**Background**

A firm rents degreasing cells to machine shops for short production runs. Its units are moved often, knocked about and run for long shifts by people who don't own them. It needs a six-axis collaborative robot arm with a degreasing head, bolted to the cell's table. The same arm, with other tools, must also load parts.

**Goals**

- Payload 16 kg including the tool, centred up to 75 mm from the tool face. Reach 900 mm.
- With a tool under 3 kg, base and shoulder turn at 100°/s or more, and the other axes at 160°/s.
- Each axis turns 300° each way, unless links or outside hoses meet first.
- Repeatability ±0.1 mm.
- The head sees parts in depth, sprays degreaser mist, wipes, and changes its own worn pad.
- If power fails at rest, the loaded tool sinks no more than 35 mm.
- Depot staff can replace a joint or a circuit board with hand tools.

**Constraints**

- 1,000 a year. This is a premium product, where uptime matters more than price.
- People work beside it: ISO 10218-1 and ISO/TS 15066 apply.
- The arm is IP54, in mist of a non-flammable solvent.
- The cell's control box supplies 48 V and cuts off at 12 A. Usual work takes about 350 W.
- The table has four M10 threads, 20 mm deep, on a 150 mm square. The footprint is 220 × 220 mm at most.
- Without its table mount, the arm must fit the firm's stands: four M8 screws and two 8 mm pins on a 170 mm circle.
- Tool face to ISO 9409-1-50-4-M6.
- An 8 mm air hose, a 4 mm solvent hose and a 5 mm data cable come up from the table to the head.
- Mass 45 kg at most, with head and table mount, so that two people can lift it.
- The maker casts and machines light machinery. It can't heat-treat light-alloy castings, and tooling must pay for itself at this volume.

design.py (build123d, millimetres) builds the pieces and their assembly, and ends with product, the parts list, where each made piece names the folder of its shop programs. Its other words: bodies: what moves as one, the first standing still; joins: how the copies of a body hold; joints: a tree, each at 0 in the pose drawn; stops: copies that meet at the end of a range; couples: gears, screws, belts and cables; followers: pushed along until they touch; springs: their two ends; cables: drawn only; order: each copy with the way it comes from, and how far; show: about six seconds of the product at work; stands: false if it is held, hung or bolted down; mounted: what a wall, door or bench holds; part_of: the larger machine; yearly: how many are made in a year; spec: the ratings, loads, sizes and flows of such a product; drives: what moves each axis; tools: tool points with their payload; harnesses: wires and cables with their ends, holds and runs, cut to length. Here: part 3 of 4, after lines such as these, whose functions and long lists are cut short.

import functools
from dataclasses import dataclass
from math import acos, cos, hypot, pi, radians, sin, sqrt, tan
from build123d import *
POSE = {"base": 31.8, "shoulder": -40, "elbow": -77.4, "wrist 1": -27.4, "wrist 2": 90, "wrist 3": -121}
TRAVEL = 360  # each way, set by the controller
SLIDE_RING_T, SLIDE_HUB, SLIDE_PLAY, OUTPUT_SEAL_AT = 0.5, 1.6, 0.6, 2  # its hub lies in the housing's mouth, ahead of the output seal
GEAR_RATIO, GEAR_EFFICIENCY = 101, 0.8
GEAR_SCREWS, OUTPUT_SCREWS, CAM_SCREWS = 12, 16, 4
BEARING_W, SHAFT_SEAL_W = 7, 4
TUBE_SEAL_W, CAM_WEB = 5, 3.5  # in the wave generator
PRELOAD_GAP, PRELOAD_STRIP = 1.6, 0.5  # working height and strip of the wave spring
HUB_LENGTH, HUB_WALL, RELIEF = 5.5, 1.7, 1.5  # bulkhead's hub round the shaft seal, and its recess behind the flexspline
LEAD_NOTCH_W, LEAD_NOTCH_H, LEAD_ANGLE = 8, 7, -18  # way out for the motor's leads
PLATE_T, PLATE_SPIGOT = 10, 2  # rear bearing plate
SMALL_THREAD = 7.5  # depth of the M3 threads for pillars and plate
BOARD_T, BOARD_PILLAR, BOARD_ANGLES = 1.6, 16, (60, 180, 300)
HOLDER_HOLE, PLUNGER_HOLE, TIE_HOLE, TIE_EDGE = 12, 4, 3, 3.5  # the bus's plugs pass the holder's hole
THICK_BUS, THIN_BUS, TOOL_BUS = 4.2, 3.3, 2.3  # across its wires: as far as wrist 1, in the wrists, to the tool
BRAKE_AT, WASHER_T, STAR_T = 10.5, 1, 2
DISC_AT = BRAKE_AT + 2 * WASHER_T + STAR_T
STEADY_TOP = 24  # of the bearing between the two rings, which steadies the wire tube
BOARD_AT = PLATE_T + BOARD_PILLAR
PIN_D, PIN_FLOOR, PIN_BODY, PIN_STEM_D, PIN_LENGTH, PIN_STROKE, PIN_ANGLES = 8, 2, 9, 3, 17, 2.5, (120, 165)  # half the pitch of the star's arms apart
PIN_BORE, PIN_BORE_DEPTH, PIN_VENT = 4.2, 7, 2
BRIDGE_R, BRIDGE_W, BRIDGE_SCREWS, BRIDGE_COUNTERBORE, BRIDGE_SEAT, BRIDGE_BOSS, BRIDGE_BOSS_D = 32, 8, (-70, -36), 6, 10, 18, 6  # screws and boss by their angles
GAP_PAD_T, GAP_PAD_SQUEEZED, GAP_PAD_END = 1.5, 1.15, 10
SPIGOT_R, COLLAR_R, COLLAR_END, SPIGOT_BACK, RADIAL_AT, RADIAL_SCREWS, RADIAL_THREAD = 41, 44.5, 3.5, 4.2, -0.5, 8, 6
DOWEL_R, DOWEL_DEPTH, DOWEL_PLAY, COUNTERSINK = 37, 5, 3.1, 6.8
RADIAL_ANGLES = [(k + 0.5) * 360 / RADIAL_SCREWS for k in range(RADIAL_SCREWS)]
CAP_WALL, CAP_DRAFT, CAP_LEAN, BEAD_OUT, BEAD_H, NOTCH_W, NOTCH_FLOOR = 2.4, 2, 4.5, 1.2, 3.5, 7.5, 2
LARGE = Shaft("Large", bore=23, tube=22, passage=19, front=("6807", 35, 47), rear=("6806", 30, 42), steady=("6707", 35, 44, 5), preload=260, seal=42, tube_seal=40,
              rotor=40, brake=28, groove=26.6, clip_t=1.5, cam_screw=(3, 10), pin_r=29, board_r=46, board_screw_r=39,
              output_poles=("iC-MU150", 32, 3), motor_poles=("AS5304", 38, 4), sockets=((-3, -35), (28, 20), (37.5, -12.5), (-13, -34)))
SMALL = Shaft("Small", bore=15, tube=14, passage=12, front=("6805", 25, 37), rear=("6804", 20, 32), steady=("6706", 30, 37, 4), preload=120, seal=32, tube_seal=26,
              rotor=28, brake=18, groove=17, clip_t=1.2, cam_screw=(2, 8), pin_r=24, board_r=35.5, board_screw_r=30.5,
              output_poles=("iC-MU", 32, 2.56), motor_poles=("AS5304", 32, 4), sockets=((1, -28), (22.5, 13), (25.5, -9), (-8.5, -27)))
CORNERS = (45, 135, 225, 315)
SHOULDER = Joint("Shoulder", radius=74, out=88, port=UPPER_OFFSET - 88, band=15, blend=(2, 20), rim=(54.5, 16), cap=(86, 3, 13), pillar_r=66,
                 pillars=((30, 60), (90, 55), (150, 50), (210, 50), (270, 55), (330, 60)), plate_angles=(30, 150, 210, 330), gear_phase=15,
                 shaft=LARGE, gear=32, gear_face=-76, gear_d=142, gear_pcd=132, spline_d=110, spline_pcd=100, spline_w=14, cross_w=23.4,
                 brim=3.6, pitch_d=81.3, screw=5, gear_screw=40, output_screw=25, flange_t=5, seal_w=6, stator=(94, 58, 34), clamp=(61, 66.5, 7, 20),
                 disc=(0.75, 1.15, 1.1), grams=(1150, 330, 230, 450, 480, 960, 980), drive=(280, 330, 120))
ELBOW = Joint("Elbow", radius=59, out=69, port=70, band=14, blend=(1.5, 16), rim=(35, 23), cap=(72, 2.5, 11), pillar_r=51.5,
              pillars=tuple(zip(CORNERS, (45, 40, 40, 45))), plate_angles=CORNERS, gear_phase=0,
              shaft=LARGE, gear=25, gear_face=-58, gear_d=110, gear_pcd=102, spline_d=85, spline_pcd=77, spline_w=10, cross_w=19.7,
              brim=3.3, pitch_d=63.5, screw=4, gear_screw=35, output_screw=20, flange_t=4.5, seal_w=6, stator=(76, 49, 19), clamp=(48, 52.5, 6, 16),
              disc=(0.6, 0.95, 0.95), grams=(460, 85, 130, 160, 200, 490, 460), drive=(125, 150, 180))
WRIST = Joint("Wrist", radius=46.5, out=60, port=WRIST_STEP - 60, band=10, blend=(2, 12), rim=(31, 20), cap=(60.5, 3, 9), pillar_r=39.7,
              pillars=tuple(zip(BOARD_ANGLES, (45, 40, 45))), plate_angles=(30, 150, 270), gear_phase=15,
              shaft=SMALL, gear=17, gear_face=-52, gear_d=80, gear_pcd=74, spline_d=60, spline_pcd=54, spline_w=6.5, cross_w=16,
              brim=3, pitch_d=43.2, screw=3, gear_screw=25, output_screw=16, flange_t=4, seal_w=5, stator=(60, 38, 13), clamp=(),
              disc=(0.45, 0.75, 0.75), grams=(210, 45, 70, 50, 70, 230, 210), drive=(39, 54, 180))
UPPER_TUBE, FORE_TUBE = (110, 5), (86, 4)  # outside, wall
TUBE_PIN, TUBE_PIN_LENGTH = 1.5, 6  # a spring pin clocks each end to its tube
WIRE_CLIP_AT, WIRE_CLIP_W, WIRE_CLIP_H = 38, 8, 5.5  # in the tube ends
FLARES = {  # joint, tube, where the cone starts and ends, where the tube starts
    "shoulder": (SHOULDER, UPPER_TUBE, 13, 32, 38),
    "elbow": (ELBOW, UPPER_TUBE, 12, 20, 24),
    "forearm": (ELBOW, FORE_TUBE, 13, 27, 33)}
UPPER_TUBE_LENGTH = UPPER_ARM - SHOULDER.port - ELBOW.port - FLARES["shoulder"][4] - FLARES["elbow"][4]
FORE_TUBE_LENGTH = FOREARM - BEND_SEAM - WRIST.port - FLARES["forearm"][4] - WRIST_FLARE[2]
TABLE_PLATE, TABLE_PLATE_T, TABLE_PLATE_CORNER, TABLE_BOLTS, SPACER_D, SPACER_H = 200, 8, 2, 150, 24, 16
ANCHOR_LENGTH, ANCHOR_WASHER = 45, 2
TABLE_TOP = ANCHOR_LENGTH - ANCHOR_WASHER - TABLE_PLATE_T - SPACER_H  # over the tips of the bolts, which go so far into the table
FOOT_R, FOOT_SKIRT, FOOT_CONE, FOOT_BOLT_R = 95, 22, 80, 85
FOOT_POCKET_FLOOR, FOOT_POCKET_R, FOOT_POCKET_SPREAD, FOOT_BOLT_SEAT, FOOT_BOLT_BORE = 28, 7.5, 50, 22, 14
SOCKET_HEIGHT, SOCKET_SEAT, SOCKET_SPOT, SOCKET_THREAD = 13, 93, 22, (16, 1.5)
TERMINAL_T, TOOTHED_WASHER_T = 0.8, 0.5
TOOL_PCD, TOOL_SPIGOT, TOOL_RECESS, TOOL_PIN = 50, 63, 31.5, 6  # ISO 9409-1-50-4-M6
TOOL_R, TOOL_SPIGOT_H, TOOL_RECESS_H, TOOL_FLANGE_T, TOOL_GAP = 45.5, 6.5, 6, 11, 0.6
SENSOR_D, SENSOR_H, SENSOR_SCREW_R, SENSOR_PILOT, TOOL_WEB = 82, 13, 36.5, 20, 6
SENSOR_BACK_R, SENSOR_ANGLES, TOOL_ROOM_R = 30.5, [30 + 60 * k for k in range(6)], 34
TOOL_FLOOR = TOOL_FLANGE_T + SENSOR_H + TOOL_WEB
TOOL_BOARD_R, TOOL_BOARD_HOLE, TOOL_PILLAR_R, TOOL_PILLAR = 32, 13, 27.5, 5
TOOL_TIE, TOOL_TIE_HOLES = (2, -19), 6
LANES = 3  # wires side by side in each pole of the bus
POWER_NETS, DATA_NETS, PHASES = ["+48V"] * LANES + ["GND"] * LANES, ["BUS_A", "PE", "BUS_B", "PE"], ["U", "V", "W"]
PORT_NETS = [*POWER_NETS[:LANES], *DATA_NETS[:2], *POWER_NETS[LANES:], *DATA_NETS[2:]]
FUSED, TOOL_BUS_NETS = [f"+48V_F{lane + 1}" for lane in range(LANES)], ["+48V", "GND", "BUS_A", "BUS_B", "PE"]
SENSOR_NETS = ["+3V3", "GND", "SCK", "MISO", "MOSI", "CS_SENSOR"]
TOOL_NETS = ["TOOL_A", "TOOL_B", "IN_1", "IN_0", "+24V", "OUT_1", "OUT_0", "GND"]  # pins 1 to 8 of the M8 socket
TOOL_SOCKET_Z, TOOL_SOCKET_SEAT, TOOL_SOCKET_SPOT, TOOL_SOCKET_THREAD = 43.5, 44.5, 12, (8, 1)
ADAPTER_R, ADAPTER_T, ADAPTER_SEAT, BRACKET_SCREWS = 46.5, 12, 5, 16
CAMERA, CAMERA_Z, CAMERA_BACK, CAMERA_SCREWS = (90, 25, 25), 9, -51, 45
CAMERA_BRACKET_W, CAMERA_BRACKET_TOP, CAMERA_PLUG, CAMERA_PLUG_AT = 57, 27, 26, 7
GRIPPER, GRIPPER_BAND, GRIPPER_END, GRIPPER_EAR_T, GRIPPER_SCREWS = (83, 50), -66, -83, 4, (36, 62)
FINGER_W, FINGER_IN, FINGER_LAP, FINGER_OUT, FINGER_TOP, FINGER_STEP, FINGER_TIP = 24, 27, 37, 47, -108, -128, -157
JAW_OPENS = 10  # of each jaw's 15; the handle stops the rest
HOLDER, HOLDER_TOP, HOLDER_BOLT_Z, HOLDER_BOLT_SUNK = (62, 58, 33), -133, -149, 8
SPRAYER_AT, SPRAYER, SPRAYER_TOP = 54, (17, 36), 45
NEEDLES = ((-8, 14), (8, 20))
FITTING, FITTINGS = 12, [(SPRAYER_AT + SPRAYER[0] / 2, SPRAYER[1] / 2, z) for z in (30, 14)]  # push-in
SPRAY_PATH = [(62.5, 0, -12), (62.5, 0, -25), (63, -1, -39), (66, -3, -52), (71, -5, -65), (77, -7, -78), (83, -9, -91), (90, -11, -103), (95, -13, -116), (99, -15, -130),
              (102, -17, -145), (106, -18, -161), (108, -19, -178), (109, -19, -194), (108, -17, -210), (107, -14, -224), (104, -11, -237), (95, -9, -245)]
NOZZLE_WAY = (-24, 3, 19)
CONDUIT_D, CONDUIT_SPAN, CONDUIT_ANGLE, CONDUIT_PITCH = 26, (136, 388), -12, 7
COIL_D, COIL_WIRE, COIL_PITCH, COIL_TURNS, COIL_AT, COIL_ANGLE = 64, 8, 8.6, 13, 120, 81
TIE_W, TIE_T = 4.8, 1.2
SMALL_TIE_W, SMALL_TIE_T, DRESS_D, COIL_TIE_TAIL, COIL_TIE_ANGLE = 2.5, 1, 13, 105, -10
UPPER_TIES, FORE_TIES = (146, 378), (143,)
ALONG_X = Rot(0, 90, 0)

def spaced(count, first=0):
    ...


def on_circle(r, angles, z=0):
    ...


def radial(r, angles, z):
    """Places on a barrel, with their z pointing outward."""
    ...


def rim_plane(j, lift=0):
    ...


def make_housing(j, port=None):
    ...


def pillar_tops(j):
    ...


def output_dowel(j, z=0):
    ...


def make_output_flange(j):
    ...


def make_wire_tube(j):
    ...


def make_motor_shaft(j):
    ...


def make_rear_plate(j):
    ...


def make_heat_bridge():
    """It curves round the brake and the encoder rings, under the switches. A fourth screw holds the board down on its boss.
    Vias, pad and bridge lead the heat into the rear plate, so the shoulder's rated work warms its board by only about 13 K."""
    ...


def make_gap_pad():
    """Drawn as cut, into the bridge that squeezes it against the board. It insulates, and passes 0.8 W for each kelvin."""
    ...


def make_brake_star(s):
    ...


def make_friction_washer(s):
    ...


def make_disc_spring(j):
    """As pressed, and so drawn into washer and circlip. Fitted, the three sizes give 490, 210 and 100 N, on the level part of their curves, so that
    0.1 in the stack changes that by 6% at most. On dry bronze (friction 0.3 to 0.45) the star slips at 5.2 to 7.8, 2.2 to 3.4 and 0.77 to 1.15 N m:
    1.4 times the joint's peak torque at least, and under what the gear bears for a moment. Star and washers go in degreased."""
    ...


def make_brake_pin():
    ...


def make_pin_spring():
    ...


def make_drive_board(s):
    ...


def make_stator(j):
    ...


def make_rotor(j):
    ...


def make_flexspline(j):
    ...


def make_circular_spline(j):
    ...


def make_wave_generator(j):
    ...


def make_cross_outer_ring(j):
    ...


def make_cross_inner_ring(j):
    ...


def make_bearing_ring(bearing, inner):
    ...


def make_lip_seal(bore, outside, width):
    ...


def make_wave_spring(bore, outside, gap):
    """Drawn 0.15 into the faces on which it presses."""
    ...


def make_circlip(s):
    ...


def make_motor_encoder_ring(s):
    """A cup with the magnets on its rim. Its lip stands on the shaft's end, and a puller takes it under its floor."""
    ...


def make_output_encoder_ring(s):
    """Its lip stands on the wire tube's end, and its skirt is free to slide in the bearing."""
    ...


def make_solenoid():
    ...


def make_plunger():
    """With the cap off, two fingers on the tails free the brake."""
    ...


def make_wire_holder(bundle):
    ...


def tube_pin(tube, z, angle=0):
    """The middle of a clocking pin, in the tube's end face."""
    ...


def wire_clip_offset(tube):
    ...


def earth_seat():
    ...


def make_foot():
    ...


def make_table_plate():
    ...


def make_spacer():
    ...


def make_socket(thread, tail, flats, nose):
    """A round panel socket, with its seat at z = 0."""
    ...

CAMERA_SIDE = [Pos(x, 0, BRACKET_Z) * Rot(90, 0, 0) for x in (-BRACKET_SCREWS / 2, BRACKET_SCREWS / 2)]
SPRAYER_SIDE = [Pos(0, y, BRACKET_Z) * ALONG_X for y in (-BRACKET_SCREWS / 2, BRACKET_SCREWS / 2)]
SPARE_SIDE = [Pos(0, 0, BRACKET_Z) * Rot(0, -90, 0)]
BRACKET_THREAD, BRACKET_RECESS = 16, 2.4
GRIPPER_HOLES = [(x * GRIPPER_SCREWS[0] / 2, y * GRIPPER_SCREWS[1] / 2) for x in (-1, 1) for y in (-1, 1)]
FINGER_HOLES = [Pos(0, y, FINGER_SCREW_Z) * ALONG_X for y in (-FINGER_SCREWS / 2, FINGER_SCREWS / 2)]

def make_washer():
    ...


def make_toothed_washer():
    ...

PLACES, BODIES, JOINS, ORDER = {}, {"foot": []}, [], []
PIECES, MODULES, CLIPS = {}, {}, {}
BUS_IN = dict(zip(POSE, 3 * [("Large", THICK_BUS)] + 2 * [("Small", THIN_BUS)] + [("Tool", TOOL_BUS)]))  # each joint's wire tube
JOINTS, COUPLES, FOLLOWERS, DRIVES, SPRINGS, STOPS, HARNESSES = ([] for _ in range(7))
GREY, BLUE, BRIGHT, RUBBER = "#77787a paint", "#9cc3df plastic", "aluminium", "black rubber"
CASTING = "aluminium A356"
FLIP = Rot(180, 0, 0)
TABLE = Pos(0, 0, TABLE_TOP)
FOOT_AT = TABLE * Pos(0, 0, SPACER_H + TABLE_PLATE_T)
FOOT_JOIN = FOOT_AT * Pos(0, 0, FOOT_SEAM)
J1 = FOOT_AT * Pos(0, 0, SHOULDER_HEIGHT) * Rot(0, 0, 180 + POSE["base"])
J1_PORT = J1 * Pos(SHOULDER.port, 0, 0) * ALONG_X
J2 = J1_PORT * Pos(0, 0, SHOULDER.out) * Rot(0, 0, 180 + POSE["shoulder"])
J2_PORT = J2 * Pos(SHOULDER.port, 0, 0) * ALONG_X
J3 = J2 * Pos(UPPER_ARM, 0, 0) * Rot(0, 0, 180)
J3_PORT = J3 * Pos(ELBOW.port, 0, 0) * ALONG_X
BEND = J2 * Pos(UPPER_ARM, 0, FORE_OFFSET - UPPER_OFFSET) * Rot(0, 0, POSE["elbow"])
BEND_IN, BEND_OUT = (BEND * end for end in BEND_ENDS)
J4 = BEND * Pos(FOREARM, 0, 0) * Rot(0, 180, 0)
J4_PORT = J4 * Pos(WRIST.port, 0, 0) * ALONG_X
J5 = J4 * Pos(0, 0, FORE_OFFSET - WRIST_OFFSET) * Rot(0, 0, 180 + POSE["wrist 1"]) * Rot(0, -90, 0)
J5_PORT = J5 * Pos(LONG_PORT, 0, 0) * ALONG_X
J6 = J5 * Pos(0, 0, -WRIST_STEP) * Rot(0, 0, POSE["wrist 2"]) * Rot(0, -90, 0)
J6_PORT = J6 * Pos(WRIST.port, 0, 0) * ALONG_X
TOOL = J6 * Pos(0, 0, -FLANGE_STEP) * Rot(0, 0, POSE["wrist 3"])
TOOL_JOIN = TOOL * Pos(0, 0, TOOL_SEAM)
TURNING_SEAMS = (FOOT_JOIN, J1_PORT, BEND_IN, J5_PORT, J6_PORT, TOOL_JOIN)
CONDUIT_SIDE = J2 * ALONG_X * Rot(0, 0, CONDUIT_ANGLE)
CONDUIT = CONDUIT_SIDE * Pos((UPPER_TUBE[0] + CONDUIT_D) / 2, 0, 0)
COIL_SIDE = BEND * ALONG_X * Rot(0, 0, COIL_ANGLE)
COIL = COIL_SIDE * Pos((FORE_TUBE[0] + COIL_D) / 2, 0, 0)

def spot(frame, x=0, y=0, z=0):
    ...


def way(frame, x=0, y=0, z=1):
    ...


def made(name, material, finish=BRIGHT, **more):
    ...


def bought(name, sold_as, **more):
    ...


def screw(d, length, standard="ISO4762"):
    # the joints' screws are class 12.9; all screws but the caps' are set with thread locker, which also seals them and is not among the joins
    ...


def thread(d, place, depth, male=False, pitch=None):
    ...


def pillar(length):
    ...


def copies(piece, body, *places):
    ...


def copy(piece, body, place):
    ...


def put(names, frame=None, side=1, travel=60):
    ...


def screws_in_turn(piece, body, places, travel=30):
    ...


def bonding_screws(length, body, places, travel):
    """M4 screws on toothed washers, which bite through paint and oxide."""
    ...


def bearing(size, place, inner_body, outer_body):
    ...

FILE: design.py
def module(axis, j, at, seam, housing, case, output, case_moves=False):
    """One joint module, built aside. Its housing belongs to the body case, its flange to the body output."""
    s, steps = j.shaft, []
    rotor_body, star_body = (f"{axis} {body}" for body in ("rotor", "brake star"))
    pin_bodies, plunger_bodies = ([f"{axis} {body} {k}" for k in (1, 2)] for body in ("brake pin", "plunger"))
    up, seat = (lambda z: at * Pos(0, 0, z)), at * Pos(0, 0, j.seat)
    over = lambda z: seat * Pos(0, 0, z)
    around = lambda r, angles, z: [at * place for place in on_circle(r, angles, z)]
    rear, front = (lambda names: steps.append(put(names, at, 1, 2.2 * j.radius))), (lambda names: steps.append(put(names, at, -1, 2.4 * j.radius)))

    shell = copy(made(housing, CASTING, GREY), case, at)
    motor = f"frameless servo motor {j.stator[0]} x {j.stator[2]}, 48 V, {j.motor_torque:.2f} N m at {j.motor_amps} A, {j.drive[2] * GEAR_RATIO / 6:.0f} rpm"
    stator = copy(bought(f"{j.name} stator", motor, material="steel", finish="copper", grams=j.grams[0]), case, up(j.stack_at))
    shaft_seal = copy(bought(f"{s.name} shaft seal", f"radial lip seal {s.front[1]} x {s.seal} x {SHAFT_SEAL_W}", material="rubber NBR", finish=RUBBER), case,
                      up(j.shoulder - HUB_LENGTH + SHAFT_SEAL_W) * FLIP)
    shaft = copy(made(f"{j.name} motor shaft", "steel C45", "steel"), rotor_body, at)
    rotor = copy(bought(f"{j.name} rotor", motor, material="steel", finish="nickel", grams=j.grams[1]), rotor_body, up(j.stack_at))
    bearings = [bearing(s.front, up(j.shoulder), rotor_body, case), bearing(s.rear, seat, rotor_body, case)]
    springy = {"material": "spring steel", "finish": "blackened steel", "flexible": True}
    preload = copy(bought(f"{s.name} preload spring", f"wave spring for a {s.rear[2]} bore, {s.preload} N at {PRELOAD_GAP} high", **springy), case, over(BEARING_W))
    plate = copy(made(f"{j.name} rear plate", "aluminium 6061-T6"), case, seat)
    ORDER.append({"group": rotor_body, "steps": [put(shaft), put(rotor, at, 1, 80), put(bearings[0], at, -1), put(bearings[1], at)]})
    steps.append(put(shell))
    rear(stator)
    front(shaft_seal)
    rear(f"@{rotor_body}")
    rear(preload)
    rear(plate)
    rear(copies(screw(3, 16), case, *around(j.plate_screw_r, j.plate_angles, j.seat + PLATE_T)))

    turning = seam * Pos(0, 0, j.out)
    unit = f"hollow strain wave reducer size {j.gear}, high-torque grade, 101:1, with crossed roller bearing"
    masses = iter(j.grams[2:])
    gear_part = lambda name, body, place, **more: copy(bought(f"{j.name} {name}", unit, material="steel", finish="steel", grams=next(masses), **more), body, place)
    taps = [thread(j.screw, place, 8) for place in on_circle(j.spline_pcd / 2, spaced(OUTPUT_SCREWS), j.cross_at - 1)]
    gear = [gear_part("flexspline", case, at), gear_part("wave generator", rotor_body, at), gear_part("circular spline", output, turning),
            gear_part("output bearing outer ring", case, at), gear_part("output bearing inner ring", output, turning, threads=taps)]
    front(gear)
    front(copies(screw(j.screw, j.gear_screw), case, *[place * FLIP for place in around(j.gear_pcd / 2, j.gear_angles, j.cross_at)]))
    front(copies(screw(*s.cam_screw), rotor_body, *[place * FLIP for place in around(s.cam_screw_r, spaced(CAM_SCREWS), j.nose - CAM_WEB)]))
    tube_seal = copy(bought(f"{s.name} tube seal", f"radial lip seal {s.tube} x {s.tube_seal} x {TUBE_SEAL_W}", material="rubber NBR", finish=RUBBER), rotor_body,
                     up(j.gear_face + 1 + TUBE_SEAL_W) * FLIP)
    seal = copy(bought(f"{j.name} output seal", f"slim radial lip seal {2 * j.neck_r:g} x {j.gear_d} x {j.seal_w}, made to order", material="rubber NBR", finish=RUBBER), case,
                up(j.front + OUTPUT_SEAL_AT))
    slide = copy(made(f"{j.name} slide ring" if j.clamp else "Slide ring", "PTFE", "#2e2f31 plastic"), output, seam)
    flange = copy(made(f"{j.name} output flange", "aluminium 7075-T6"), output, seam)
    tube = copy(made(f"{j.name} wire tube", "aluminium 6061-T6"), output, turning)
    dowel = copy(bought("Dowel 3x8", "ISO2338 3x8"), output, turning * output_dowel(j, j.gear_face - j.flange_t))
    ORDER.append({"group": f"{axis} output", "steps": [put(flange), put([tube, dowel], at, 1, 20)]})
    front([tube_seal, seal])
    front(slide)
    front(f"@{axis} output")
    front(copies(screw(j.screw, j.output_screw), output, *[turning * place * FLIP for place in on_circle(j.spline_pcd / 2, spaced(OUTPUT_SCREWS), j.gear_face - j.flange_t)]))

    washers = copies(made(f"{s.name} friction washer", "phosphor bronze", "bronze"), rotor_body, over(BRAKE_AT), over(BRAKE_AT + WASHER_T + STAR_T))
    star = copy(made(f"{s.name} brake star", "stainless steel 420", "steel"), star_body, over(BRAKE_AT + WASHER_T))
    strip, cone, fitted = j.disc
    grip = copy(made(f"{j.name} brake spring", "spring steel", "steel", flexible=True), rotor_body, over(DISC_AT + (fitted - strip - cone) / 2))
    clip = copy(bought(f"{s.name} circlip", f"circlip DIN 471 {s.brake} x {s.clip_t}", **springy), rotor_body, over(j.clip_at))
    magnetic = {"material": "steel", "finish": "blackened steel"}
    motor_ring = copy(bought(f"{s.name} motor encoder ring", f"magnetic ring on a hub, bore {s.brake}, {s.motor_poles[1]} pole pairs of {s.motor_poles[2]}", **magnetic), rotor_body, seat)
    output_ring = copy(bought(f"{s.name} output encoder ring", f"absolute nonius ring on a hub, bore {s.tube}, {s.output_poles[1]} pole pairs of {s.output_poles[2]}", **magnetic), output, seat)
    steady = bearing(s.steady, over(STEADY_TOP - s.steady[3]), output, rotor_body)
    pins_at, board_top = around(s.pin_r, PIN_ANGLES, j.seat + PIN_FLOOR), j.seat + BOARD_AT + BOARD_T
    coils_at = around(s.pin_r, PIN_ANGLES, board_top)
    springs = copies(made("Brake pin spring", "spring steel", "steel"), case, *pins_at)
    pins = [copy(made("Brake pin", "alloy steel 42CrMo4", "steel"), body, place) for body, place in zip(pin_bodies, pins_at)]
    pusher = "tubular push solenoid for board mounting, with a through plunger, 12 V, 1.5 W to hold 2.5 N, 8 W to pull in with 1.5 N"
    solenoids = copies(bought("Brake solenoid", pusher, material="steel", finish="zinc steel", grams=8), case, *coils_at)
    plungers = [copy(bought("Solenoid plunger", pusher, material="steel", finish="steel", grams=2), body, place) for body, place in zip(plunger_bodies, coils_at)]
    board = copy(made(f"{s.name} drive board", "FR4", "green"), case, over(BOARD_AT))
    holder = copy(bought(f"{BUS_IN[axis][0]} wire holder", f"slit strain relief grommet {BUS_IN[axis][1]} x {HOLDER_HOLE}", material="rubber EPDM", finish=RUBBER), case, over(BOARD_AT))
    ORDER.append({"group": f"{axis} board", "steps": [put(board), put([*solenoids, *plungers], at, 1, 20)]})
    for name in (washers[0], star, washers[1], grip, clip, springs, pins, motor_ring, steady, output_ring):
        rear(name)
    rear(copies(pillar(BOARD_PILLAR), case, *around(s.board_screw_r, BOARD_ANGLES, j.seat + PLATE_T)))
    rear([copy(pillar(length), case, around(j.pillar_r, [angle], j.seat)[0]) for angle, length in j.pillars])
    on_board = copies(screw(3, 6, "ISO7380"), case, *around(s.board_screw_r, BOARD_ANGLES, board_top))
    if s is LARGE:
        bridge = copy(made("Heat bridge", "aluminium 6061-T6"), case, over(PLATE_T))
        gap_pad = copy(made("Gap pad", "silicone", "#c9a3b4 plastic"), case, over(BOARD_AT - GAP_PAD_T) * Rot(0, 0, BRIDGE_SCREWS[0]))
        JOINS.append([gap_pad, bridge, "glue"])
        rear(bridge)
        rear(copies(screw(3, 16), case, *around(BRIDGE_R, BRIDGE_SCREWS, j.seat + PLATE_T + BRIDGE_SEAT)))
        rear(gap_pad)
        on_board += copies(screw(3, 25), case, *around(BRIDGE_R, [BRIDGE_BOSS], board_top))
    rear(f"@{axis} board")
    rear(on_board)
    ORDER.append({"group": axis, "steps": steps})

    JOINS.extend([[stator, shell, "glue"], [rotor, shaft, "glue"], [tube, flange, "press"], [output_ring, tube, "press"], [motor_ring, shaft, "press"],
                  [steady[1], motor_ring, "press"], [dowel, flange, "press"], [tube_seal, gear[1], "press"],
                  [shaft_seal, shell, "press"], [seal, shell, "press"], [bearings[0][0], shaft, "press"], [bearings[1][0], shaft, "press"],
                  [clip, shaft, "snap"], *([solenoid, board, "solder"] for solenoid in solenoids), [holder, board, "snap"]])
    parent, child = (output, case) if case_moves else (case, output)
    hinge = {"type": "hinge", "at": spot(at), "axis": way(at)}
    JOINTS.extend([{"name": axis, "on": parent, "moves": child, "range": [-TRAVEL - POSE[axis], TRAVEL - POSE[axis]], **hinge},
                   {"name": rotor_body, "on": case, "moves": rotor_body, **hinge},
                   {"name": star_body, "on": rotor_body, "moves": star_body, "holds_by": [washers[1], star], **hinge}])
    COUPLES.append({"follows": rotor_body, "drive": axis, "ratio": -GEAR_RATIO if case_moves else GEAR_RATIO, "between": [gear[1], gear[0 if case_moves else 2]], "unit": True})
    DRIVES.append({"joint": axis, "by": [stator, rotor], **dict(zip(("rated", "peak", "speed"), j.drive)), "brake": True})
    for pin_at, spring, pin, solenoid, plunger, pin_body, plunger_body in zip(pins_at, springs, pins, solenoids, plungers, pin_bodies, plunger_bodies):
        JOINTS.extend([{"name": body, "type": "slide", "on": case, "moves": body, "at": spot(pin_at), "axis": way(at), "range": [0, PIN_STROKE]} for body in (plunger_body, pin_body)])
        FOLLOWERS.append({"joint": pin_body, "between": [pin, plunger], "toward": 1})
        SPRINGS.append({"copy": spring, "from": [case, spot(pin_at)], "to": [pin_body, spot(pin_at, z=PIN_BORE_DEPTH)]})
        STOPS.extend([{"joint": plunger_body, "at": end, "between": [plunger, solenoid]} for end in (0, PIN_STROKE)])
    MODULES[axis] = {"size": j, "at": at, "case": case, "board": board, "holder": holder, "stator": stator}


def flat_ring(j, seam, body):
    """It lies midway between its shoulder and the other shoulder, or the slide ring."""
    ring = copy(made(f"{j.name} flat ring", "rubber NBR", RUBBER), body, seam * Pos(0, 0, -SLIDE_RING_T / 2 if seam in TURNING_SEAMS else 0))
    ORDER.append({"put": [ring], "in_place": "opened"})
    return ring


def clamped(j, seam, body):
    """Two half clamps, drawn together by two tangential screws, under a flat ring."""
    sides, (_, screw_r, head_seat, length) = [seam, seam * Rot(0, 0, 180)], j.clamp
    halves = copies(made(f"{j.name} half clamp", "aluminium 7075-T6"), body, *sides)
    ORDER.extend(put(half, side * Rot(-90, 0, 0), travel=j.radius + 10) for half, side in zip(halves, sides))
    ORDER.extend(screws_in_turn(screw(j.screw, length), body, [side * Pos(screw_r, head_seat, 0) * Rot(-90, 0, 0) for side in sides], 50))
    flat_ring(j, seam, body)
    return halves


def screwed(seam, body):
    """Eight radial screws under a flat ring."""
    ORDER.extend(screws_in_turn(screw(3, 8, "ISO10642"), body, [seam * place for place in radial(COLLAR_R - 0.04, RADIAL_ANGLES, RADIAL_AT)], 12))
    return flat_ring(WRIST, seam, body)


def arm_tube(name, size, length, body, first, seam, start, second, far_seam, clipped):
    tube = copy(made(f"{name} tube", "aluminium 6061-T6"), body, seam * Pos(0, 0, start))
    ends = [copy(made(end, "aluminium 6061-T6"), body, place) for end, place in ((first, seam), (second, far_seam))]
    pins = copies(bought("Spring pin", f"slotted spring pin {TUBE_PIN} x {TUBE_PIN_LENGTH}, ISO 8752", material="spring steel", finish="steel"), body,
                  *[seam * tube_pin(size, start + z) for z in (0, length)])
    JOINS.extend([*([end, tube, "glue"] for end in ends), *([pin, tube, "press"] for pin in pins)])
    steps = [put(tube), put(pins[0], seam, -1, 10), put(pins[1], far_seam, -1, 10), put(ends[0], seam, -1, 40), put(ends[1], far_seam, -1, 40)]
    for k in clipped:
        place = (seam, far_seam)[k] * Pos(wire_clip_offset(size), 0, WIRE_CLIP_AT)
        clip = copy(bought(f"{name} wire clip", "self-adhesive cable clip", material="PA6", finish="white plastic"), body, place)
        steps.append({"put": [clip], "path": [[20 * v for v in way(place, 1, 0, 0)], [-60 * v for v in way(place)]]})
        JOINS.append([clip, ends[k], "glue"])
        CLIPS[ends[k]] = {"by": clip, "at": spot(place), "along": way(place)}
    ORDER.append({"group": f"{body} tube", "steps": steps})
    ORDER.append(put(f"@{body} tube", seam, 1, 20))
    return ends

def clamp_joins(halves, *flanges):
    JOINS.extend([half, flange, "clamp"] for half in halves for flange in flanges)


# Table plate and foot
table_bolts = [Pos(x * TABLE_BOLTS / 2, y * TABLE_BOLTS / 2, 0) for x in (-1, 1) for y in (-1, 1)]
spacers = copies(made("Spacer", "free-cutting steel 11SMnPb30", "blackened steel"), "foot", *[TABLE * place for place in table_bolts])
anchors = copies(screw(10, ANCHOR_LENGTH), "foot", *[FOOT_AT * place * Pos(0, 0, ANCHOR_WASHER) for place in table_bolts])
PIECES[f"Screw M10x{ANCHOR_LENGTH}"]["hosted"] = True  # their threads are in the cell's table
foot_pins = copies(bought("Dowel 8x16", "ISO2338 8x16"), "foot", *on_circle(FOOT_BOLT_R, (0, 180), TABLE_TOP + SPACER_H))
BASE_SOCKET = FOOT_AT * radial(SOCKET_SEAT, [90], SOCKET_HEIGHT)[0]
EARTH_SEAT = FOOT_AT * earth_seat() * FLIP
bought("Base socket", "M17 panel socket with potted leads, 4 pins and earth, 48 V 14 A", material="brass", finish="nickel", threads=[thread(SOCKET_THREAD[0], Pos(), -12, True, SOCKET_THREAD[1])])
ORDER += [{"group": "earthed foot", "steps": [put(copy(made("Foot", CASTING), "foot", FOOT_AT)), put(copy("Base socket", "foot", BASE_SOCKET), BASE_SOCKET),
                                              *bonding_screws(10, "foot", [EARTH_SEAT * Pos(0, 0, TERMINAL_T)], 30)]},
          put(spacers), put(copy(made("Table plate", "mild steel S235", "zinc steel"), "foot", TABLE * Pos(0, 0, SPACER_H)), FOOT_AT),
          put(copies(bought("Washer M10", "ISO7089 M10"), "foot", *[FOOT_AT * place for place in table_bolts]), FOOT_AT), put(anchors, FOOT_AT), put(foot_pins, FOOT_AT),
          put("@earthed foot", FOOT_AT),
          put(copies(screw(8, 30), "foot", *[FOOT_AT * place for place in on_circle(FOOT_BOLT_R, CORNERS, FOOT_BOLT_SEAT)]), FOOT_AT, travel=110)]
JOINS += [[pin, "Table plate-1", "press"] for pin in foot_pins]

# Base, shoulder, upper arm and elbow
module("base", SHOULDER, J1, FOOT_JOIN, "Shoulder housing", "turret", "foot", case_moves=True)
ORDER.append(put("@base", FOOT_JOIN, 1, 20))
clamp_joins(clamped(SHOULDER, FOOT_JOIN, "foot"), "Foot-1", "Shoulder output flange-1")
module("shoulder", SHOULDER, J2, J1_PORT, "Shoulder housing", "upper arm", "turret", case_moves=True)
ORDER.append(put("@shoulder", J1_PORT, 1, 20))
clamp_joins(clamped(SHOULDER, J1_PORT, "turret"), "Shoulder housing-1", "Shoulder output flange-2")
upper_ends = arm_tube("Upper arm", UPPER_TUBE, UPPER_TUBE_LENGTH, "upper arm", "Shoulder flare", J2_PORT, FLARES["shoulder"][4], "Elbow flare", J3_PORT, clipped=(0, 1))
clamp_joins(clamped(SHOULDER, J2_PORT, "upper arm"), "Shoulder housing-2", upper_ends[0])
module("elbow", ELBOW, J3, BEND_IN, "Elbow housing", "upper arm", "forearm")
ORDER.append(put("@elbow", J3_PORT, -1, 20))
clamp_joins(clamped(ELBOW, J3_PORT, "upper arm"), "Elbow housing-1", upper_ends[1])

# Bend and forearm
ORDER.append(put(copy(made("Elbow bend", CASTING, GREY), "forearm", BEND), BEND_IN, -1, 20))
clamp_joins(clamped(ELBOW, BEND_IN, "forearm"), "Elbow bend-1", "Elbow output flange-1")
fore_ends = arm_tube("Forearm", FORE_TUBE, FORE_TUBE_LENGTH, "forearm", "Forearm flare", BEND_OUT, FLARES["forearm"][4], "Wrist flare", J4_PORT, clipped=(1,))
clamp_joins(clamped(ELBOW, BEND_OUT, "forearm"), "Elbow bend-1", fore_ends[0])

# Wrists
module("wrist 1", WRIST, J4, J5_PORT, "Wrist housing", "forearm", "wrist link 1")
module("wrist 2", WRIST, J5, J6_PORT, "Long wrist housing", "wrist link 1", "wrist link 2")
module("wrist 3", WRIST, J6, TOOL_JOIN, "Wrist housing", "wrist link 2", "tool")

# Tool flange
SENSOR_AT, TOOL_SOCKET = TOOL * Pos(0, 0, TOOL_FLANGE_T), TOOL * radial(TOOL_SOCKET_SEAT, [90], TOOL_SOCKET_Z)[0]
TOOL_BOARD_Z = TOOL_FLOOR + TOOL_PILLAR
on_tool = lambda r, angles, z: [TOOL * place for place in on_circle(r, angles, z)]
bought("Force sensor", "six-axis force and torque sensor, reads 160 N and 10 N m, with overload stops for 2500 N and 100 N m, SPI", material="aluminium", finish=BRIGHT, grams=190,
       threads=[*[thread(3, place, SMALL_THREAD) for place in on_circle(SENSOR_SCREW_R, spaced(len(SENSOR_ANGLES)))],
                *[thread(3, place, -SMALL_THREAD) for place in on_circle(SENSOR_BACK_R, SENSOR_ANGLES, SENSOR_H)]])
bought("Tool socket", "M8 panel socket, 8 pins, 24 V 1.5 A", material="brass", finish="nickel", threads=[thread(TOOL_SOCKET_THREAD[0], Pos(), -8, True, TOOL_SOCKET_THREAD[1])])
ORDER.append({"group": "tool flange", "steps": [
    put(copy(made("Tool housing", "aluminium 6061-T6"), "tool", TOOL)), put(copy("Force sensor", "tool", SENSOR_AT), TOOL, -1),
    put(copies(screw(3, 12), "tool", *on_tool(SENSOR_BACK_R, SENSOR_ANGLES, TOOL_FLOOR)), TOOL),
    put(copy(made("Tool flange", "aluminium 7075-T6"), "tool", TOOL), TOOL, -1),
    put(copies(screw(3, 10, "ISO10642"), "tool", *[place * FLIP for place in on_tool(SENSOR_SCREW_R, spaced(len(SENSOR_ANGLES)), TOOL_SPIGOT_H + 0.04)]), TOOL, -1),
    put(copy("Tool socket", "tool", TOOL_SOCKET), TOOL_SOCKET), put(copies(pillar(TOOL_PILLAR), "tool", *on_tool(TOOL_PILLAR_R, BOARD_ANGLES, TOOL_FLOOR)), TOOL),
    put(copy(made("Tool board", "FR4", "green"), "tool", TOOL * Pos(0, 0, TOOL_BOARD_Z)), TOOL),
    put(copies(screw(3, 5, "ISO7380"), "tool", *on_tool(TOOL_PILLAR_R, BOARD_ANGLES, TOOL_BOARD_Z + BOARD_T)), TOOL)]})

for group, seam, body, spigot, collar in (("wrist 1", J4_PORT, "forearm", fore_ends[1], "Wrist housing-1"), ("wrist 2", J5_PORT, "wrist link 1", "Wrist output flange-1", "Long wrist housing-1"),
                                          ("wrist 3", J6_PORT, "wrist link 2", "Wrist output flange-2", "Wrist housing-2"), ("tool flange", TOOL_JOIN, "tool", "Wrist output flange-3", "Tool housing-1")):
    dowel = copy(bought("Dowel 3x8", "ISO2338 3x8"), body, seam * Pos(-DOWEL_R, 0, DOWEL_DEPTH - WRIST.band / 2 - 8))
    ORDER += [put(dowel, seam, -1, 20), put(f"@{group}", seam, -1, 20)]
    JOINS += [[dowel, spigot, "press"], [screwed(seam, body), collar, "press"]]  # the flat ring is stretched on

# Wire holders and caps, once the wires are threaded
for unit in MODULES.values():
    size, at, case = unit["size"], unit["at"], unit["case"]
    ORDER += [put(unit["holder"], at, 1, 10),
              put(copy(made(f"{size.name} cap gasket", "foam", RUBBER), case, at * rim_plane(size).location), at), put(copy(made(f"{size.name} cap", "PC-ABS", BLUE), case, at), at),
              put(copies(screw(3, 8, "ISO7380"), case, *[at * place * Pos(0, 0, NOTCH_FLOOR) for place in pillar_tops(size)]), at, travel=30)]

# Degreasing head
SILVER = "#b9bbbe plastic"
CAMERA_AT, NOZZLE_AT = TOOL * Pos(0, CAMERA_BACK, CAMERA_Z), TOOL * Plane(SPRAY_PATH[-1], z_dir=NOZZLE_WAY).location
depth_camera, mist_sprayer, servo_gripper = "USB stereo depth camera 90 x 25 x 25", "mist sprayer with two needle valves and a jointed hose", "servo gripper with rack and pinion, 24 V, 200 N, stroke 30"
camera = [copy(bought("Camera", depth_camera, material="aluminium", finish=BRIGHT, grams=68, threads=[thread(3, Pos(x * CAMERA_SCREWS / 2, 0, 0) * Rot(90, 0, 0), 4) for x in (-1, 1)]), "tool", CAMERA_AT),
          copy(bought("Camera window", depth_camera, material="glass", finish="black plastic", grams=4), "tool", CAMERA_AT),
          copy(bought("Camera plug", depth_camera, material="PVC", finish="black plastic"), "tool", CAMERA_AT)]
camera_back = TOOL * Rot(-90, 0, 0)
ORDER += [{"group": "camera", "steps": [
    put(copy(made("Head adapter", "aluminium 6061-T6"), "tool", TOOL)), put(copy(bought("Dowel 6x12", "ISO2338 6x12"), "tool", on_tool(TOOL_PCD / 2, [90], -7)[0]), TOOL),
    *screws_in_turn(screw(4, 10), "tool", [TOOL * place * Pos(0, 0, ADAPTER_R) for place in SPARE_SIDE]),
    put(copy(made("Camera bracket", "PA12", SILVER), "tool", TOOL), camera_back, -1),
    put(copies(screw(4, 16, "ISO7380"), "tool", *[TOOL * place * Pos(0, 0, -CAMERA_BACK - BRACKET_RECESS) for place in CAMERA_SIDE]), camera_back, -1), put(camera, camera_back, -1),
    put(copies(screw(3, 8, "ISO7380"), "tool", *[CAMERA_AT * Pos(x * CAMERA_SCREWS / 2, 5, 0) * Rot(-90, 0, 0) for x in (-1, 1)]), camera_back, travel=20)]},
    put("@camera", TOOL, -1), put(copies(screw(6, 14), "tool", *[place * FLIP for place in on_tool(TOOL_PCD / 2, CORNERS, -ADAPTER_SEAT)]), TOOL, -1)]
JAW_SIDES = {"right": TOOL, "left": TOOL * Rot(0, 0, 180)}
gripper = [copy(bought("Gripper", servo_gripper, material="aluminium", finish="black paint", grams=380), "tool", TOOL),
           copy(bought("Gripper guide", servo_gripper, material="aluminium", finish="#33363b paint", grams=130), "tool", TOOL),
           copy(bought("Gripper lamp", servo_gripper, material="PC", finish="#50f090 plastic"), "tool", TOOL),
           *[copy(bought("Gripper jaw", servo_gripper, material="aluminium", finish=BRIGHT, grams=55), f"{side} jaw", place) for side, place in JAW_SIDES.items()]]
ORDER += [put(gripper, TOOL, -1), put(copies(screw(4, 12), "tool", *[TOOL * Pos(x, y, -ADAPTER_T - GRIPPER_EAR_T) * FLIP for x, y in GRIPPER_HOLES]), TOOL, -1, 80)]
holder_bolt = TOOL * Pos(0, 0, HOLDER_BOLT_Z) * Rot(-90, 0, 0)
ORDER.append({"group": "pad", "steps": [
    put(copy(made("Pad holder", "PA12", "#85888d plastic"), "tool", TOOL)), put(copy(made("Pad handle", "PA12", "#3f8a2c plastic"), "tool", TOOL), TOOL),
    put(copy(bought("Wiping pad", "cloth-covered sponge pad, slit and punched", material="foam", finish="white", grams=20), "tool", TOOL), TOOL, -1, 100),
    put(copy(bought("Nut M4", "ISO4032 M4"), "tool", holder_bolt * Pos(0, 0, 0.8 - HOLDER[1] / 2)), holder_bolt, -1),
    put(copy(screw(4, 50), "tool", holder_bolt * Pos(0, 0, HOLDER[1] / 2 - HOLDER_BOLT_SUNK)), holder_bolt, travel=70)]})
for side, place in JAW_SIDES.items():
    body, sideways = f"{side} jaw", place * ALONG_X
    finger = copy(made("Finger", "PA12", SILVER), body, place)
    inserts = copies(bought("Insert M4", "INSERT M4x6"), body, *[place * hole * Pos(0, 0, FINGER_LAP) for hole in FINGER_HOLES])
    ORDER += [{"group": f"{side} finger", "steps": [put(finger), put(inserts, sideways, travel=20)]}, put(f"@{side} finger", TOOL, -1),
              put(copies(screw(4, 10), body, *[place * hole * Pos(0, 0, FINGER_OUT - 5) for hole in FINGER_HOLES]), sideways, travel=20)]
    JOINS += [[insert, finger, "press"] for insert in inserts]  # knurled and melted in
    JOINTS.append({"name": f"{side} finger", "type": "slide", "on": "tool", "moves": body, "at": spot(place, z=GRIPPER_END), "axis": way(sideways), "range": [0, JAW_OPENS]})
COUPLES.append({"follows": "left finger", "drive": "right finger", "ratio": 1, "between": ["Gripper jaw-2", "Gripper jaw-1"], "unit": True})
DRIVES.append({"joint": "right finger", "by": ["Gripper guide-1", "Gripper jaw-1"], "rated": 200, "peak": 200, "speed": 75, "brake": False})
sprayer = [copy(bought("Sprayer valve block", mist_sprayer, material="aluminium", finish="black paint", grams=95), "tool", TOOL),
           *copies(bought("Sprayer needle", mist_sprayer, material="brass", finish="nickel", grams=5), "tool", *[TOOL * Pos(SPRAYER_AT + SPRAYER[0] + 14, y, z) * ALONG_X for y, z in NEEDLES]),
           copy(bought("Sprayer hose", mist_sprayer, material="acetal (POM)", finish="#1c1cb0 plastic", grams=35), "tool", TOOL),
           copy(bought("Sprayer nozzle", mist_sprayer, material="acetal (POM)", finish="#f26a1b plastic", grams=3), "tool", NOZZLE_AT),
           copy(bought("Sprayer tip", mist_sprayer, material="brass", finish="brass", grams=3), "tool", NOZZLE_AT)]
ORDER += [put("@pad", camera_back, -1, 70), put(copy(made("Sprayer bracket", "PA12", SILVER), "tool", TOOL), TOOL * ALONG_X), put(sprayer, TOOL * ALONG_X),
          *bonding_screws(35, "tool", [TOOL * place * Pos(0, 0, SPRAYER_AT + SPRAYER[0]) for place in SPRAYER_SIDE], 60)]
JOINS += [["Dowel 6x12-1", "Head adapter-1", "press"], ["Wiping pad-1", "Pad holder-1", "press"]]

# Hose guides
black_nylon = {"material": "PA6", "finish": "black plastic"}
for guide, sold_as, body, side, place, tie, ties, tube in (
        ("Conduit", f"corrugated conduit {CONDUIT_D}", "upper arm", CONDUIT_SIDE, CONDUIT * Pos(0, 0, CONDUIT_SPAN[0]), "Upper arm tie", UPPER_TIES, "Upper arm tube-1"),
        ("Coil guide", f"coiled hose guide {COIL_D} x {COIL_WIRE}", "forearm", COIL_SIDE, COIL * Pos(0, 0, COIL_AT), "Forearm tie", FORE_TIES, "Forearm tube-1")):
    guide = copy(bought(guide, sold_as, grams=50, **black_nylon), body, place)
    ties = copies(bought(tie, f"cable tie {TIE_W} x 530", flexible=True, **black_nylon), body, *[side * Pos(0, 0, z) for z in ties])
    ORDER += [put(guide, side * ALONG_X, travel=15), {"put": ties, "in_place": "tied"}]
    JOINS += [[one, other, "tie"] for one in ties for other in (guide, tube)]
DRESS_TIES = {"forearm": Plane((6, 180, 236), x_dir=(-1, 0, 1), z_dir=(-1, -3, -1)).location, "tool": Plane((-98, 63, 48), x_dir=(2, 0, 3), z_dir=(3, 0, -2)).location}  # in the tool's frame
coil_end = COIL * on_circle((COIL_D - COIL_WIRE) / 2, [COIL_TIE_ANGLE], COIL_AT + COIL_PITCH * (COIL_TURNS + COIL_TIE_ANGLE / 360))[0] * Rot(90, 0, 70)
small_tie = {"sold_as": f"cable tie {SMALL_TIE_W} x 140", "flexible": True, **black_nylon}
ORDER.append({"put": [copy(bought("Coil tie", **small_tie), "forearm", coil_end),
                      *[copy(bought("Hose tie", **small_tie), body, TOOL * place) for body, place in DRESS_TIES.items()]], "in_place": "tied"})
JOINS.append(["Coil tie-1", "Coil guide-1", "tie"])
for name in ("Button screw M3x8", "Screw M8x30", "Washer M10", "Screw M4x50", "Nut M4"):
    PIECES[name]["finish"] = "zinc steel"

# ======== Wiring
# Rails: the control box gives 48 V at the base socket, 7 A in usual work. It cuts off at 12 A, and plans the moves of all axes together to stay
#   under that, so a joint has its full torque or its top speed, not both at once. The bus runs from board to board as loose, fine-stranded PTFE
#   wires: three for each pole, each on a Nano-Fit contact of its own (6 A), two for earth, and the twisted RS-485 pair. As far as wrist 1 they
#   are AWG22 (5.3 A in the bundle) and carry 4 A at most. Beyond it they are AWG26 (2.6 A), and each 48 V wire that leaves a wrist's board has
#   its own 2.5 A fuse there. One of them feeds the tool board, which has a 2 A fuse at its inlet.
#   Each drive board steps down to 12 V, 1 A for its gate drivers and the brake's two solenoids, which pull in one after the other, and again to 5 V, 0.15 A for the encoder readers;
#   each processor has its own 3.3 V regulator.
#   The tool board steps down to 24 V, 0.6 A for the tool socket, and again to 3.3 V, 0.05 A for its processor and the force sensor.
# Twist: the wires are gripped untwisted with the joint at zero. Over the stretch on the axis alone, a full turn twists them by 2680 degrees a metre
#   in base and shoulder and 2770 in the elbow (AWG22 bears 2990), and by 3840 in a wrist (AWG26 bears 3950).
# Earth: from the socket's earth pin to a screw in the foot, and along the bus to the plated screw lands of every board. Brass pillars, rear plate
#   and its screws take it to the housing; bare threads take it on through the force sensor, tool flange and adapter to the sprayer.
#   The box ties 0 V to earth, so a wire that chafes on a housing opens its fuse or the box's cut-off.
# Motors: each has its own leads to J3 of its joint's board, whose three half bridges give it 16.4, 11.2 or 4 A at the peak.
# Brakes and encoders: the solenoids and the reader chips stand on that board, and need no cable.
# Force sensor: its leads go to J2 of the tool board. Gripper: its cable goes to the tool socket, and the socket's leads to J3.
# Stop, category 1: on the button the motors bring the arm to rest, and the box cuts the 48 V half a second later; the springs then lift the pins
#   into the stars. If the bus fails at speed, the bridge first brakes the motor in its own windings, on what the motor feeds back.
#   Each board has two channels that watch position, speed, torque and the bus, and each opens its own switch to solenoids and gate drivers.
#   Only then can a pin meet a turning star. A suppressor diode on each board takes the energy that is left in the windings.
MOTOR_WIRES = {SHOULDER: ("AWG16", 82), ELBOW: ("AWG16", 80), WRIST: ("AWG22", 75)}  # size, cut length
HOLDER_TO_PLUGS, PLUG_TO_TIE, OVER_PLUGS = {LARGE: 55, SMALL: 50}, {LARGE: 55, SMALL: 45}, BOARD_AT + BOARD_T + 20
ON_AXIS_IN_BEND = 20


def bus_wires(gauge, amps, nets, **far_plugs):
    """Each pin of plug a is wired to the next free pin of its net at the far end."""
    free, wires = [(net, f"{end}.{pin}") for end, far_nets in far_plugs.items() for pin, net in enumerate(far_nets, 1)], []
    share = round(amps / nets.count("GND"), 1)
    kinds = {"+48V": (gauge, "red", share), "GND": (gauge, "black", share), "PE": (gauge, "green-yellow", 0), "BUS_A": ("AWG26", "twisted white", 0.05), "BUS_B": ("AWG26", "twisted blue", 0.05)}
    for pin, net in enumerate(nets, 1):
        far_net, far_pin = free.pop(next(k for k, (name, _) in enumerate(free) if name.startswith(net)))
        size, colour, load = kinds[net]
        wires.append([net if net == far_net else f"{net}>{far_net}", f"a.{pin}", far_pin, f"{size} flex PTFE {colour}", load])
    return wires


def out_of_port(axis, bundle=THICK_BUS):
    """A board's plug J2, the way from it along the board's edge and down into the side port, and its tie on that edge."""
    j, at, board = (MODULES[axis][key] for key in ("size", "at", "board"))
    edge, (x, y), tie, level = j.shaft.board_flat + bundle / 2 + 0.3, j.shaft.sockets[1], f"{axis} tie", j.seat + BOARD_AT + BOARD_T / 2
    points = [PLUG_TO_TIE[j.shaft], spot(at, (x + edge) / 2, y + 4, j.seat + OVER_PLUGS), spot(at, edge, y + 3, level + 8), tie, spot(at, edge + 8, -8, level - 12), spot(at, j.port - 12, -8, 4)]
    return {"board": board, "ref": "J2"}, points, {tie: {"tie": board, "at": spot(at, edge, TIE_EDGE, level), "along": way(at, 0, -1, 0)}}


def later(axis, bundle=THICK_BUS):
    """The same for a joint that is fitted after its wires."""
    plug, points, holds = out_of_port(axis, bundle)
    return {**plug, "after": f"@{axis}"}, points, {name: {**hold, "after": f"@{axis}"} for name, hold in holds.items()}


def bus_through(axis, name, after, start, points, holds, length, gauge, amps, nets=PORT_NETS):
    """Along a joint's axis through its wire tube, where it twists, and from the holder over to J1 and J5. These plugs pass tube and board one after the other,
    and the holder goes in behind them."""
    j, at, board, holder = (MODULES[axis][key] for key in ("size", "at", "board", "holder"))
    branches = [["holder", HOLDER_TO_PLUGS[j.shaft], spot(at, *(v / 2 for v in socket), j.seat + OVER_PLUGS), end] for end, socket in zip("bc", j.shaft.sockets[::3])]
    HARNESSES.append({"name": name, "after": after, "ends": {"a": start, **{end: {"board": board, "ref": ref, "after": holder} for end, ref in (("b", "J1"), ("c", "J5"))}},
                      "holds": {"holder": {"by": holder, "after": holder, "at": spot(at, z=j.seat + BOARD_AT + 1.3), "along": way(at)}, **holds},
                      "runs": [["a", *points, length, spot(at, z=-j.out), "holder"], *branches],
                      "wires": bus_wires(gauge, amps, nets, b=POWER_NETS if j.shaft is LARGE else FUSED + POWER_NETS[LANES:], c=DATA_NETS)})


def leads(name, after, start, socket, length, points, nets, gauge, amps):
    colours = ("white", "brown", "green", "yellow", "grey", "pink", "blue", "red")
    HARNESSES.append({"name": name, "after": after, "ends": {"a": start, "b": socket}, "runs": [["a", length, *points, "b"]],
                      "wires": [[net, f"a.{pin}", f"b.{pin}", f"{gauge} {colour}", amps] for pin, (net, colour) in enumerate(zip(nets, colours), 1)]})


inlet = {"on": "Base socket-1", "by": "lead", "at": spot(BASE_SOCKET, z=-12), "out": way(BASE_SOCKET, z=-1), "row": way(BASE_SOCKET, 0, 1, 0), "pitch": 1.2}
HARNESSES.append({"name": "Earth lead", "after": "Base socket-1", "runs": [["a", 45, "b"]], "wires": [["PE", "a.1", "b.1", "AWG16 flex green-yellow"]],
                  "ends": {"a": {**inlet, "at": spot(FOOT_AT, 0, SOCKET_SEAT - 12, SOCKET_HEIGHT - 4.5)},
                           "b": {"on": "Foot-1", "by": "ring M4", "at": spot(EARTH_SEAT), "out": way(FOOT_AT * earth_seat(), -1, 0, 0), "row": way(EARTH_SEAT)}}})
bus_through("base", "Base bus", "@earthed foot", inlet, [spot(FOOT_AT, 0, 20, 30)], {}, 300, "AWG22", 12)
base_plug, from_base, base_tie = out_of_port("base")
slack_loop = [spot(J1, *point) for point in ((46, -24, 44), (52, -42, 24), (64, -32, 0), (78, -8, 0))]  # beside the base's motor
bus_through("shoulder", "Shoulder bus", "@base", base_plug, [*from_base[:-2], *slack_loop], base_tie, 302, "AWG22", 12)
(shoulder_plug, from_shoulder, shoulder_tie), (elbow_plug, from_elbow, elbow_tie), (wrist_plug, from_wrist, wrist_tie) = out_of_port("shoulder"), later("elbow"), later("wrist 1")
HARNESSES.append({"name": "Upper arm bus", "after": "@upper arm tube", "ends": {"a": shoulder_plug, "b": elbow_plug},
                  "holds": {"low": CLIPS[upper_ends[0]], "high": CLIPS[upper_ends[1]], **shoulder_tie, **elbow_tie},
                  "runs": [["a", *from_shoulder, 135, "low"], {"via": ["low", 252, "high"], "cover": "ties"}, ["high", 120, *from_elbow[::-1], "b"]],
                  "wires": bus_wires("AWG22", 12, PORT_NETS, b=PORT_NETS)})
in_bend = [spot(BEND_OUT), spot(BEND, 12, 0, 12), spot(BEND_IN, z=-ON_AXIS_IN_BEND)]
bus_through("elbow", "Forearm bus", "@forearm tube", wrist_plug, [*from_wrist, 105, "clip", *in_bend], {"clip": CLIPS[fore_ends[1]], **wrist_tie}, 460, "AWG22", 9.9)
bus_through("wrist 1", "Wrist 1 bus", "@wrist 1", *later("wrist 2", THIN_BUS), 205, "AWG26", 6.7)
bus_through("wrist 2", "Wrist 2 bus", "@wrist 2", *later("wrist 3", THIN_BUS), 201, "AWG26", 3.5)
tool_tie = {"tool tie": {"tie": "Tool board-1", "at": spot(TOOL, *TOOL_TIE, TOOL_BOARD_Z + BOARD_T + TOOL_BUS / 2 + 0.3), "along": way(TOOL, -1, 0, 0)}}
to_axis = [38, spot(TOOL, 18, -12, TOOL_BOARD_Z + 14), "tool tie", spot(TOOL, -9, -12, TOOL_BOARD_Z + 10)]
bus_through("wrist 3", "Tool bus", "Tool board-1", {"board": "Tool board-1", "ref": "J1"}, to_axis, tool_tie, 140, "AWG26", 0.5, TOOL_BUS_NETS)
for axis, unit in MODULES.items():
    size, notch = unit["size"], unit["at"] * Rot(0, 0, LEAD_ANGLE) * Pos(0, 0, unit["size"].seat)
    (gauge, length), gap = MOTOR_WIRES[size], size.plate_screw_r + 7
    winding = {"on": unit["stator"], "by": "lead", "at": spot(notch, size.stator[0] / 2 - 1, 0, -4), "out": way(notch, 1, 0, 0), "row": way(notch, 0, 1, 0), "pitch": 2.4}
    leads(f"{axis.capitalize()} motor leads", unit["stator"], winding, {"board": unit["board"], "ref": "J3", "after": f"@{axis} board"}, length,
          [spot(notch, gap, 0, PLATE_T), spot(notch, max(gap - 2, size.shaft.board_r + 3), 0, BOARD_AT + 5)], PHASES, f"{gauge} PTFE", size.motor_amps)
sensor_outlet = {"on": "Force sensor-1", "by": "lead", "at": spot(SENSOR_AT, z=SENSOR_H), "out": way(TOOL), "row": way(TOOL, 0, 1, 0), "pitch": 1}
leads("Sensor leads", "Tool board-1", sensor_outlet, {"board": "Tool board-1", "ref": "J2"}, 36, [spot(TOOL, -4, 0, TOOL_BOARD_Z + 12)], SENSOR_NETS, "AWG28 PTFE", 0.05)
socket_tail = {"on": "Tool socket-1", "by": "lead", "at": spot(TOOL_SOCKET, z=-8), "out": way(TOOL_SOCKET, z=-1), "row": way(TOOL, 1, 0, 0), "pitch": 0.8}
leads("Tool socket leads", "Tool board-1", socket_tail, {"board": "Tool board-1", "ref": "J3", "fitted_in_place": True}, 32, [spot(TOOL, 0, 19, TOOL_BOARD_Z + 15)], TOOL_NETS, "AWG28 PTFE", 0.6)
HARNESSES.append({"name": "Gripper cable", "after": "Gripper-1", "runs": [["plug", 110, spot(TOOL, 0, 70, -10), "gripper"]],
                  "ends": {"plug": {"on": "Tool socket-1", "by": "M8 8", "at": spot(TOOL_SOCKET, z=11), "out": way(TOOL_SOCKET), "exit": way(TOOL, z=-1)},
                           "gripper": {"on": "Gripper-1", "by": "lead", "at": spot(TOOL, 0, GRIPPER[1] / 2, -35), "out": way(TOOL_SOCKET)}},
                  "cables": [{"kind": "8x0.14 sensor cable", "d": 5, "from": "plug", "to": "gripper", "amps": 0.6}]})


def dress_line(d, finish, beside, start, loop, end):
    """One of the cell's three lines that are strapped to the arm: its place in the bundle, its way up behind the base, round the wrists, and to its fitting."""
    low, high = CONDUIT_SPAN
    guided = [("upper arm", J2, (76, 66, -114), (106, 8, -82)), ("upper arm", CONDUIT, *((0, 0, z) for z in (low, low + 25, high - 25, high))),
              ("forearm", BEND, (-22, -68, 55), (-57, -26, 4), (-46, 20, -20), (3, 57, -20), (60, 80, -20)), ("forearm", COIL, (15, 6, 125), (10, 8, 228))]
    middle = [(body, Vector(spot(frame, *p))) for body, frame, *points in guided for p in points]
    heading = lambda points, k: (points[min(k + 1, len(points) - 1)][1] - points[max(k - 1, 0)][1]).normalized()
    side, points = Vector(0, 0, 1), [("foot", Vector(spot(TABLE, *p))) for p in start]
    for k, (body, point) in enumerate(middle):
        along = heading(middle, k)
        side = (side - along * side.dot(along)).normalized()
        points.append((body, point + side * beside[0] + along.cross(side) * beside[1]))
    first, last = (spot(place, *beside) for place in DRESS_TIES.values())
    loop = [first, *loop[:-1], last, loop[-1]]
    carriers = ["forearm"] + 2 * ["wrist link 1"] + 3 * ["wrist link 2"] + (2 + len(end)) * ["tool"]
    points += [(body, Vector(spot(TOOL, *p))) for body, p in zip(carriers, loop + end)]
    return {"d": d, "finish": finish, "through": [[body, spot(Pos(point)), way(Pos(), *heading(points, k))] for k, (body, point) in enumerate(points)]}


(AIR, SOLVENT), PLUG_END = ([(x, y + more, z) for more in (2 * FITTING, FITTING)] for x, y, z in FITTINGS), (CAMERA[0] / 2 + CAMERA_PLUG, CAMERA_BACK - CAMERA_PLUG_AT, CAMERA_Z)
DRESS_PACK = [  # air, solvent and the camera's lead: the cell's own lines, for which it limits the axes; drawn, not laid as harnesses
    dress_line(8, "#1f8fdc plastic", (3, 0), [(25, 260, 4), (25, 190, 20), (25, 140, 120), (20, 108, 256), (5, 40, 304), (-25, -25, 312)],
               [(-30, 135, 214), (-79, 105, 182), (-108, 85, 150), (-123, 72, 108), (-117, 70, 70), (-45, 78, 26)], [(5, 90, 24), (52, 72, 30), *AIR]),
    dress_line(4, "#27a857 plastic", (-3, 2.6), [(36, 260, 2), (36, 190, 18), (36, 140, 120), (30, 104, 254), (14, 34, 301), (-18, -28, 307)],
               [(-21, 133, 201), (-69, 102, 171), (-104, 77, 148), (-118, 64, 108), (-113, 58, 72), (-45, 70, 20)], [(5, 84, 15), (50, 66, 14), *SOLVENT]),
    dress_line(5, "black plastic", (-3.5, -2.4), [(150, 105, 3), (115, 112, 36), (73, 108, 133), (42, 98, 252), (22, 30, 300), (-12, -34, 303)],
               [(-25, 135, 207), (-73, 105, 176), (-100, 82, 146), (-114, 68, 108), (-111, 63, 70), (-46, 72, 13)],
               [(5, 83, 6), (62, 54, 2), (79, 12, 1), (79, -22, 2), (88, -44, 7), (80, -57, 9), PLUG_END])]


def move(seconds, *angles):
    return {"move": dict(zip(POSE, angles)), "seconds": seconds}


def placed(name, part):
    return [place * part for place in PLACES[name]]


if __name__ == "__main__":
    assembly = Compound(children=[
        *placed("Spacer", make_spacer()),  # Spacer
        *placed("Table plate", make_table_plate()),  # Table plate
        *placed("Washer M10", make_washer()),  # Washer M10

        *placed("Foot", make_foot()),  # Foot
        *placed("Base socket", make_socket(SOCKET_THREAD[0], 12, 18, 16)),  # Base socket
        *placed("Toothed washer M4", make_toothed_washer()),  # Toothed washer M4
        *placed("Shoulder housing", make_housing(SHOULDER)),  # Shoulder housing
        *placed("Shoulder stator", make_stator(SHOULDER)),  # Shoulder stator
        *placed("Large shaft seal", make_lip_seal(LARGE.front[1], LARGE.seal, SHAFT_SEAL_W)),  # Large shaft seal
        *placed("Shoulder motor shaft", make_motor_shaft(SHOULDER)),  # Shoulder motor shaft
        *placed("Shoulder rotor", make_rotor(SHOULDER)),  # Shoulder rotor
        *placed("Bearing 6807 inner ring", make_bearing_ring(LARGE.front, inner=True)),  # Bearing 6807 inner ring
        *placed("Bearing 6807 outer ring", make_bearing_ring(LARGE.front, inner=False)),  # Bearing 6807 outer ring
        *placed("Bearing 6806 inner ring", make_bearing_ring(LARGE.rear, inner=True)),  # Bearing 6806 inner ring
        *placed("Bearing 6806 outer ring", make_bearing_ring(LARGE.rear, inner=False)),  # Bearing 6806 outer ring
        *placed("Large preload spring", make_wave_spring(LARGE.rear[2] - 6, LARGE.rear[2] - 0.4, PRELOAD_GAP)),  # Large preload spring
        *placed("Shoulder rear plate", make_rear_plate(SHOULDER)),  # Shoulder rear plate
        *placed("Shoulder flexspline", make_flexspline(SHOULDER)),  # Shoulder flexspline
        *placed("Shoulder wave generator", make_wave_generator(SHOULDER)),  # Shoulder wave generator
        *placed("Shoulder circular spline", make_circular_spline(SHOULDER)),  # Shoulder circular spline
        *placed("Shoulder output bearing outer ring", make_cross_outer_ring(SHOULDER)),  # Shoulder output bearing outer ring
        *placed("Shoulder output bearing inner ring", make_cross_inner_ring(SHOULDER)),  # Shoulder output bearing inner ring
        *placed("Shoulder output seal", make_lip_seal(2 * SHOULDER.neck_r, SHOULDER.gear_d, SHOULDER.seal_w)),  # Shoulder output seal
        *placed("Shoulder output flange", make_output_flange(SHOULDER)),  # Shoulder output flange
        *placed("Shoulder wire tube", make_wire_tube(SHOULDER)),  # Shoulder wire tube
        *placed("Large friction washer", make_friction_washer(LARGE)),  # Large friction washer
        *placed("Large brake star", make_brake_star(LARGE)),  # Large brake star
        *placed("Shoulder brake spring", make_disc_spring(SHOULDER)),  # Shoulder brake spring
        *placed("Elbow brake spring", make_disc_spring(ELBOW)),  # Elbow brake spring
        *placed("Large circlip", make_circlip(LARGE)),  # Large circlip
        *placed("Large motor encoder ring", make_motor_encoder_ring(LARGE)),  # Large motor encoder ring
        *placed("Large output encoder ring", make_output_encoder_ring(LARGE)),  # Large output encoder ring
        *placed("Bearing 6707 inner ring", make_bearing_ring(LARGE.steady, inner=True)),  # Bearing 6707 inner ring
        *placed("Bearing 6707 outer ring", make_bearing_ring(LARGE.steady, inner=False)),  # Bearing 6707 outer ring
        *placed("Large tube seal", make_lip_seal(LARGE.tube, LARGE.tube_seal, TUBE_SEAL_W)),  # Large tube seal
        *placed("Brake pin spring", make_pin_spring()),  # Brake pin spring
        *placed("Brake pin", make_brake_pin()),  # Brake pin
        *placed("Brake solenoid", make_solenoid()),  # Brake solenoid
        *placed("Solenoid plunger", make_plunger()),  # Solenoid plunger
        *placed("Heat bridge", make_heat_bridge()),  # Heat bridge
        *placed("Gap pad", make_gap_pad()),  # Gap pad
        *placed("Large drive board", make_drive_board(LARGE)),  # Large drive board
        *placed("Large wire holder", make_wire_holder(THICK_BUS)),  # Large wire holder
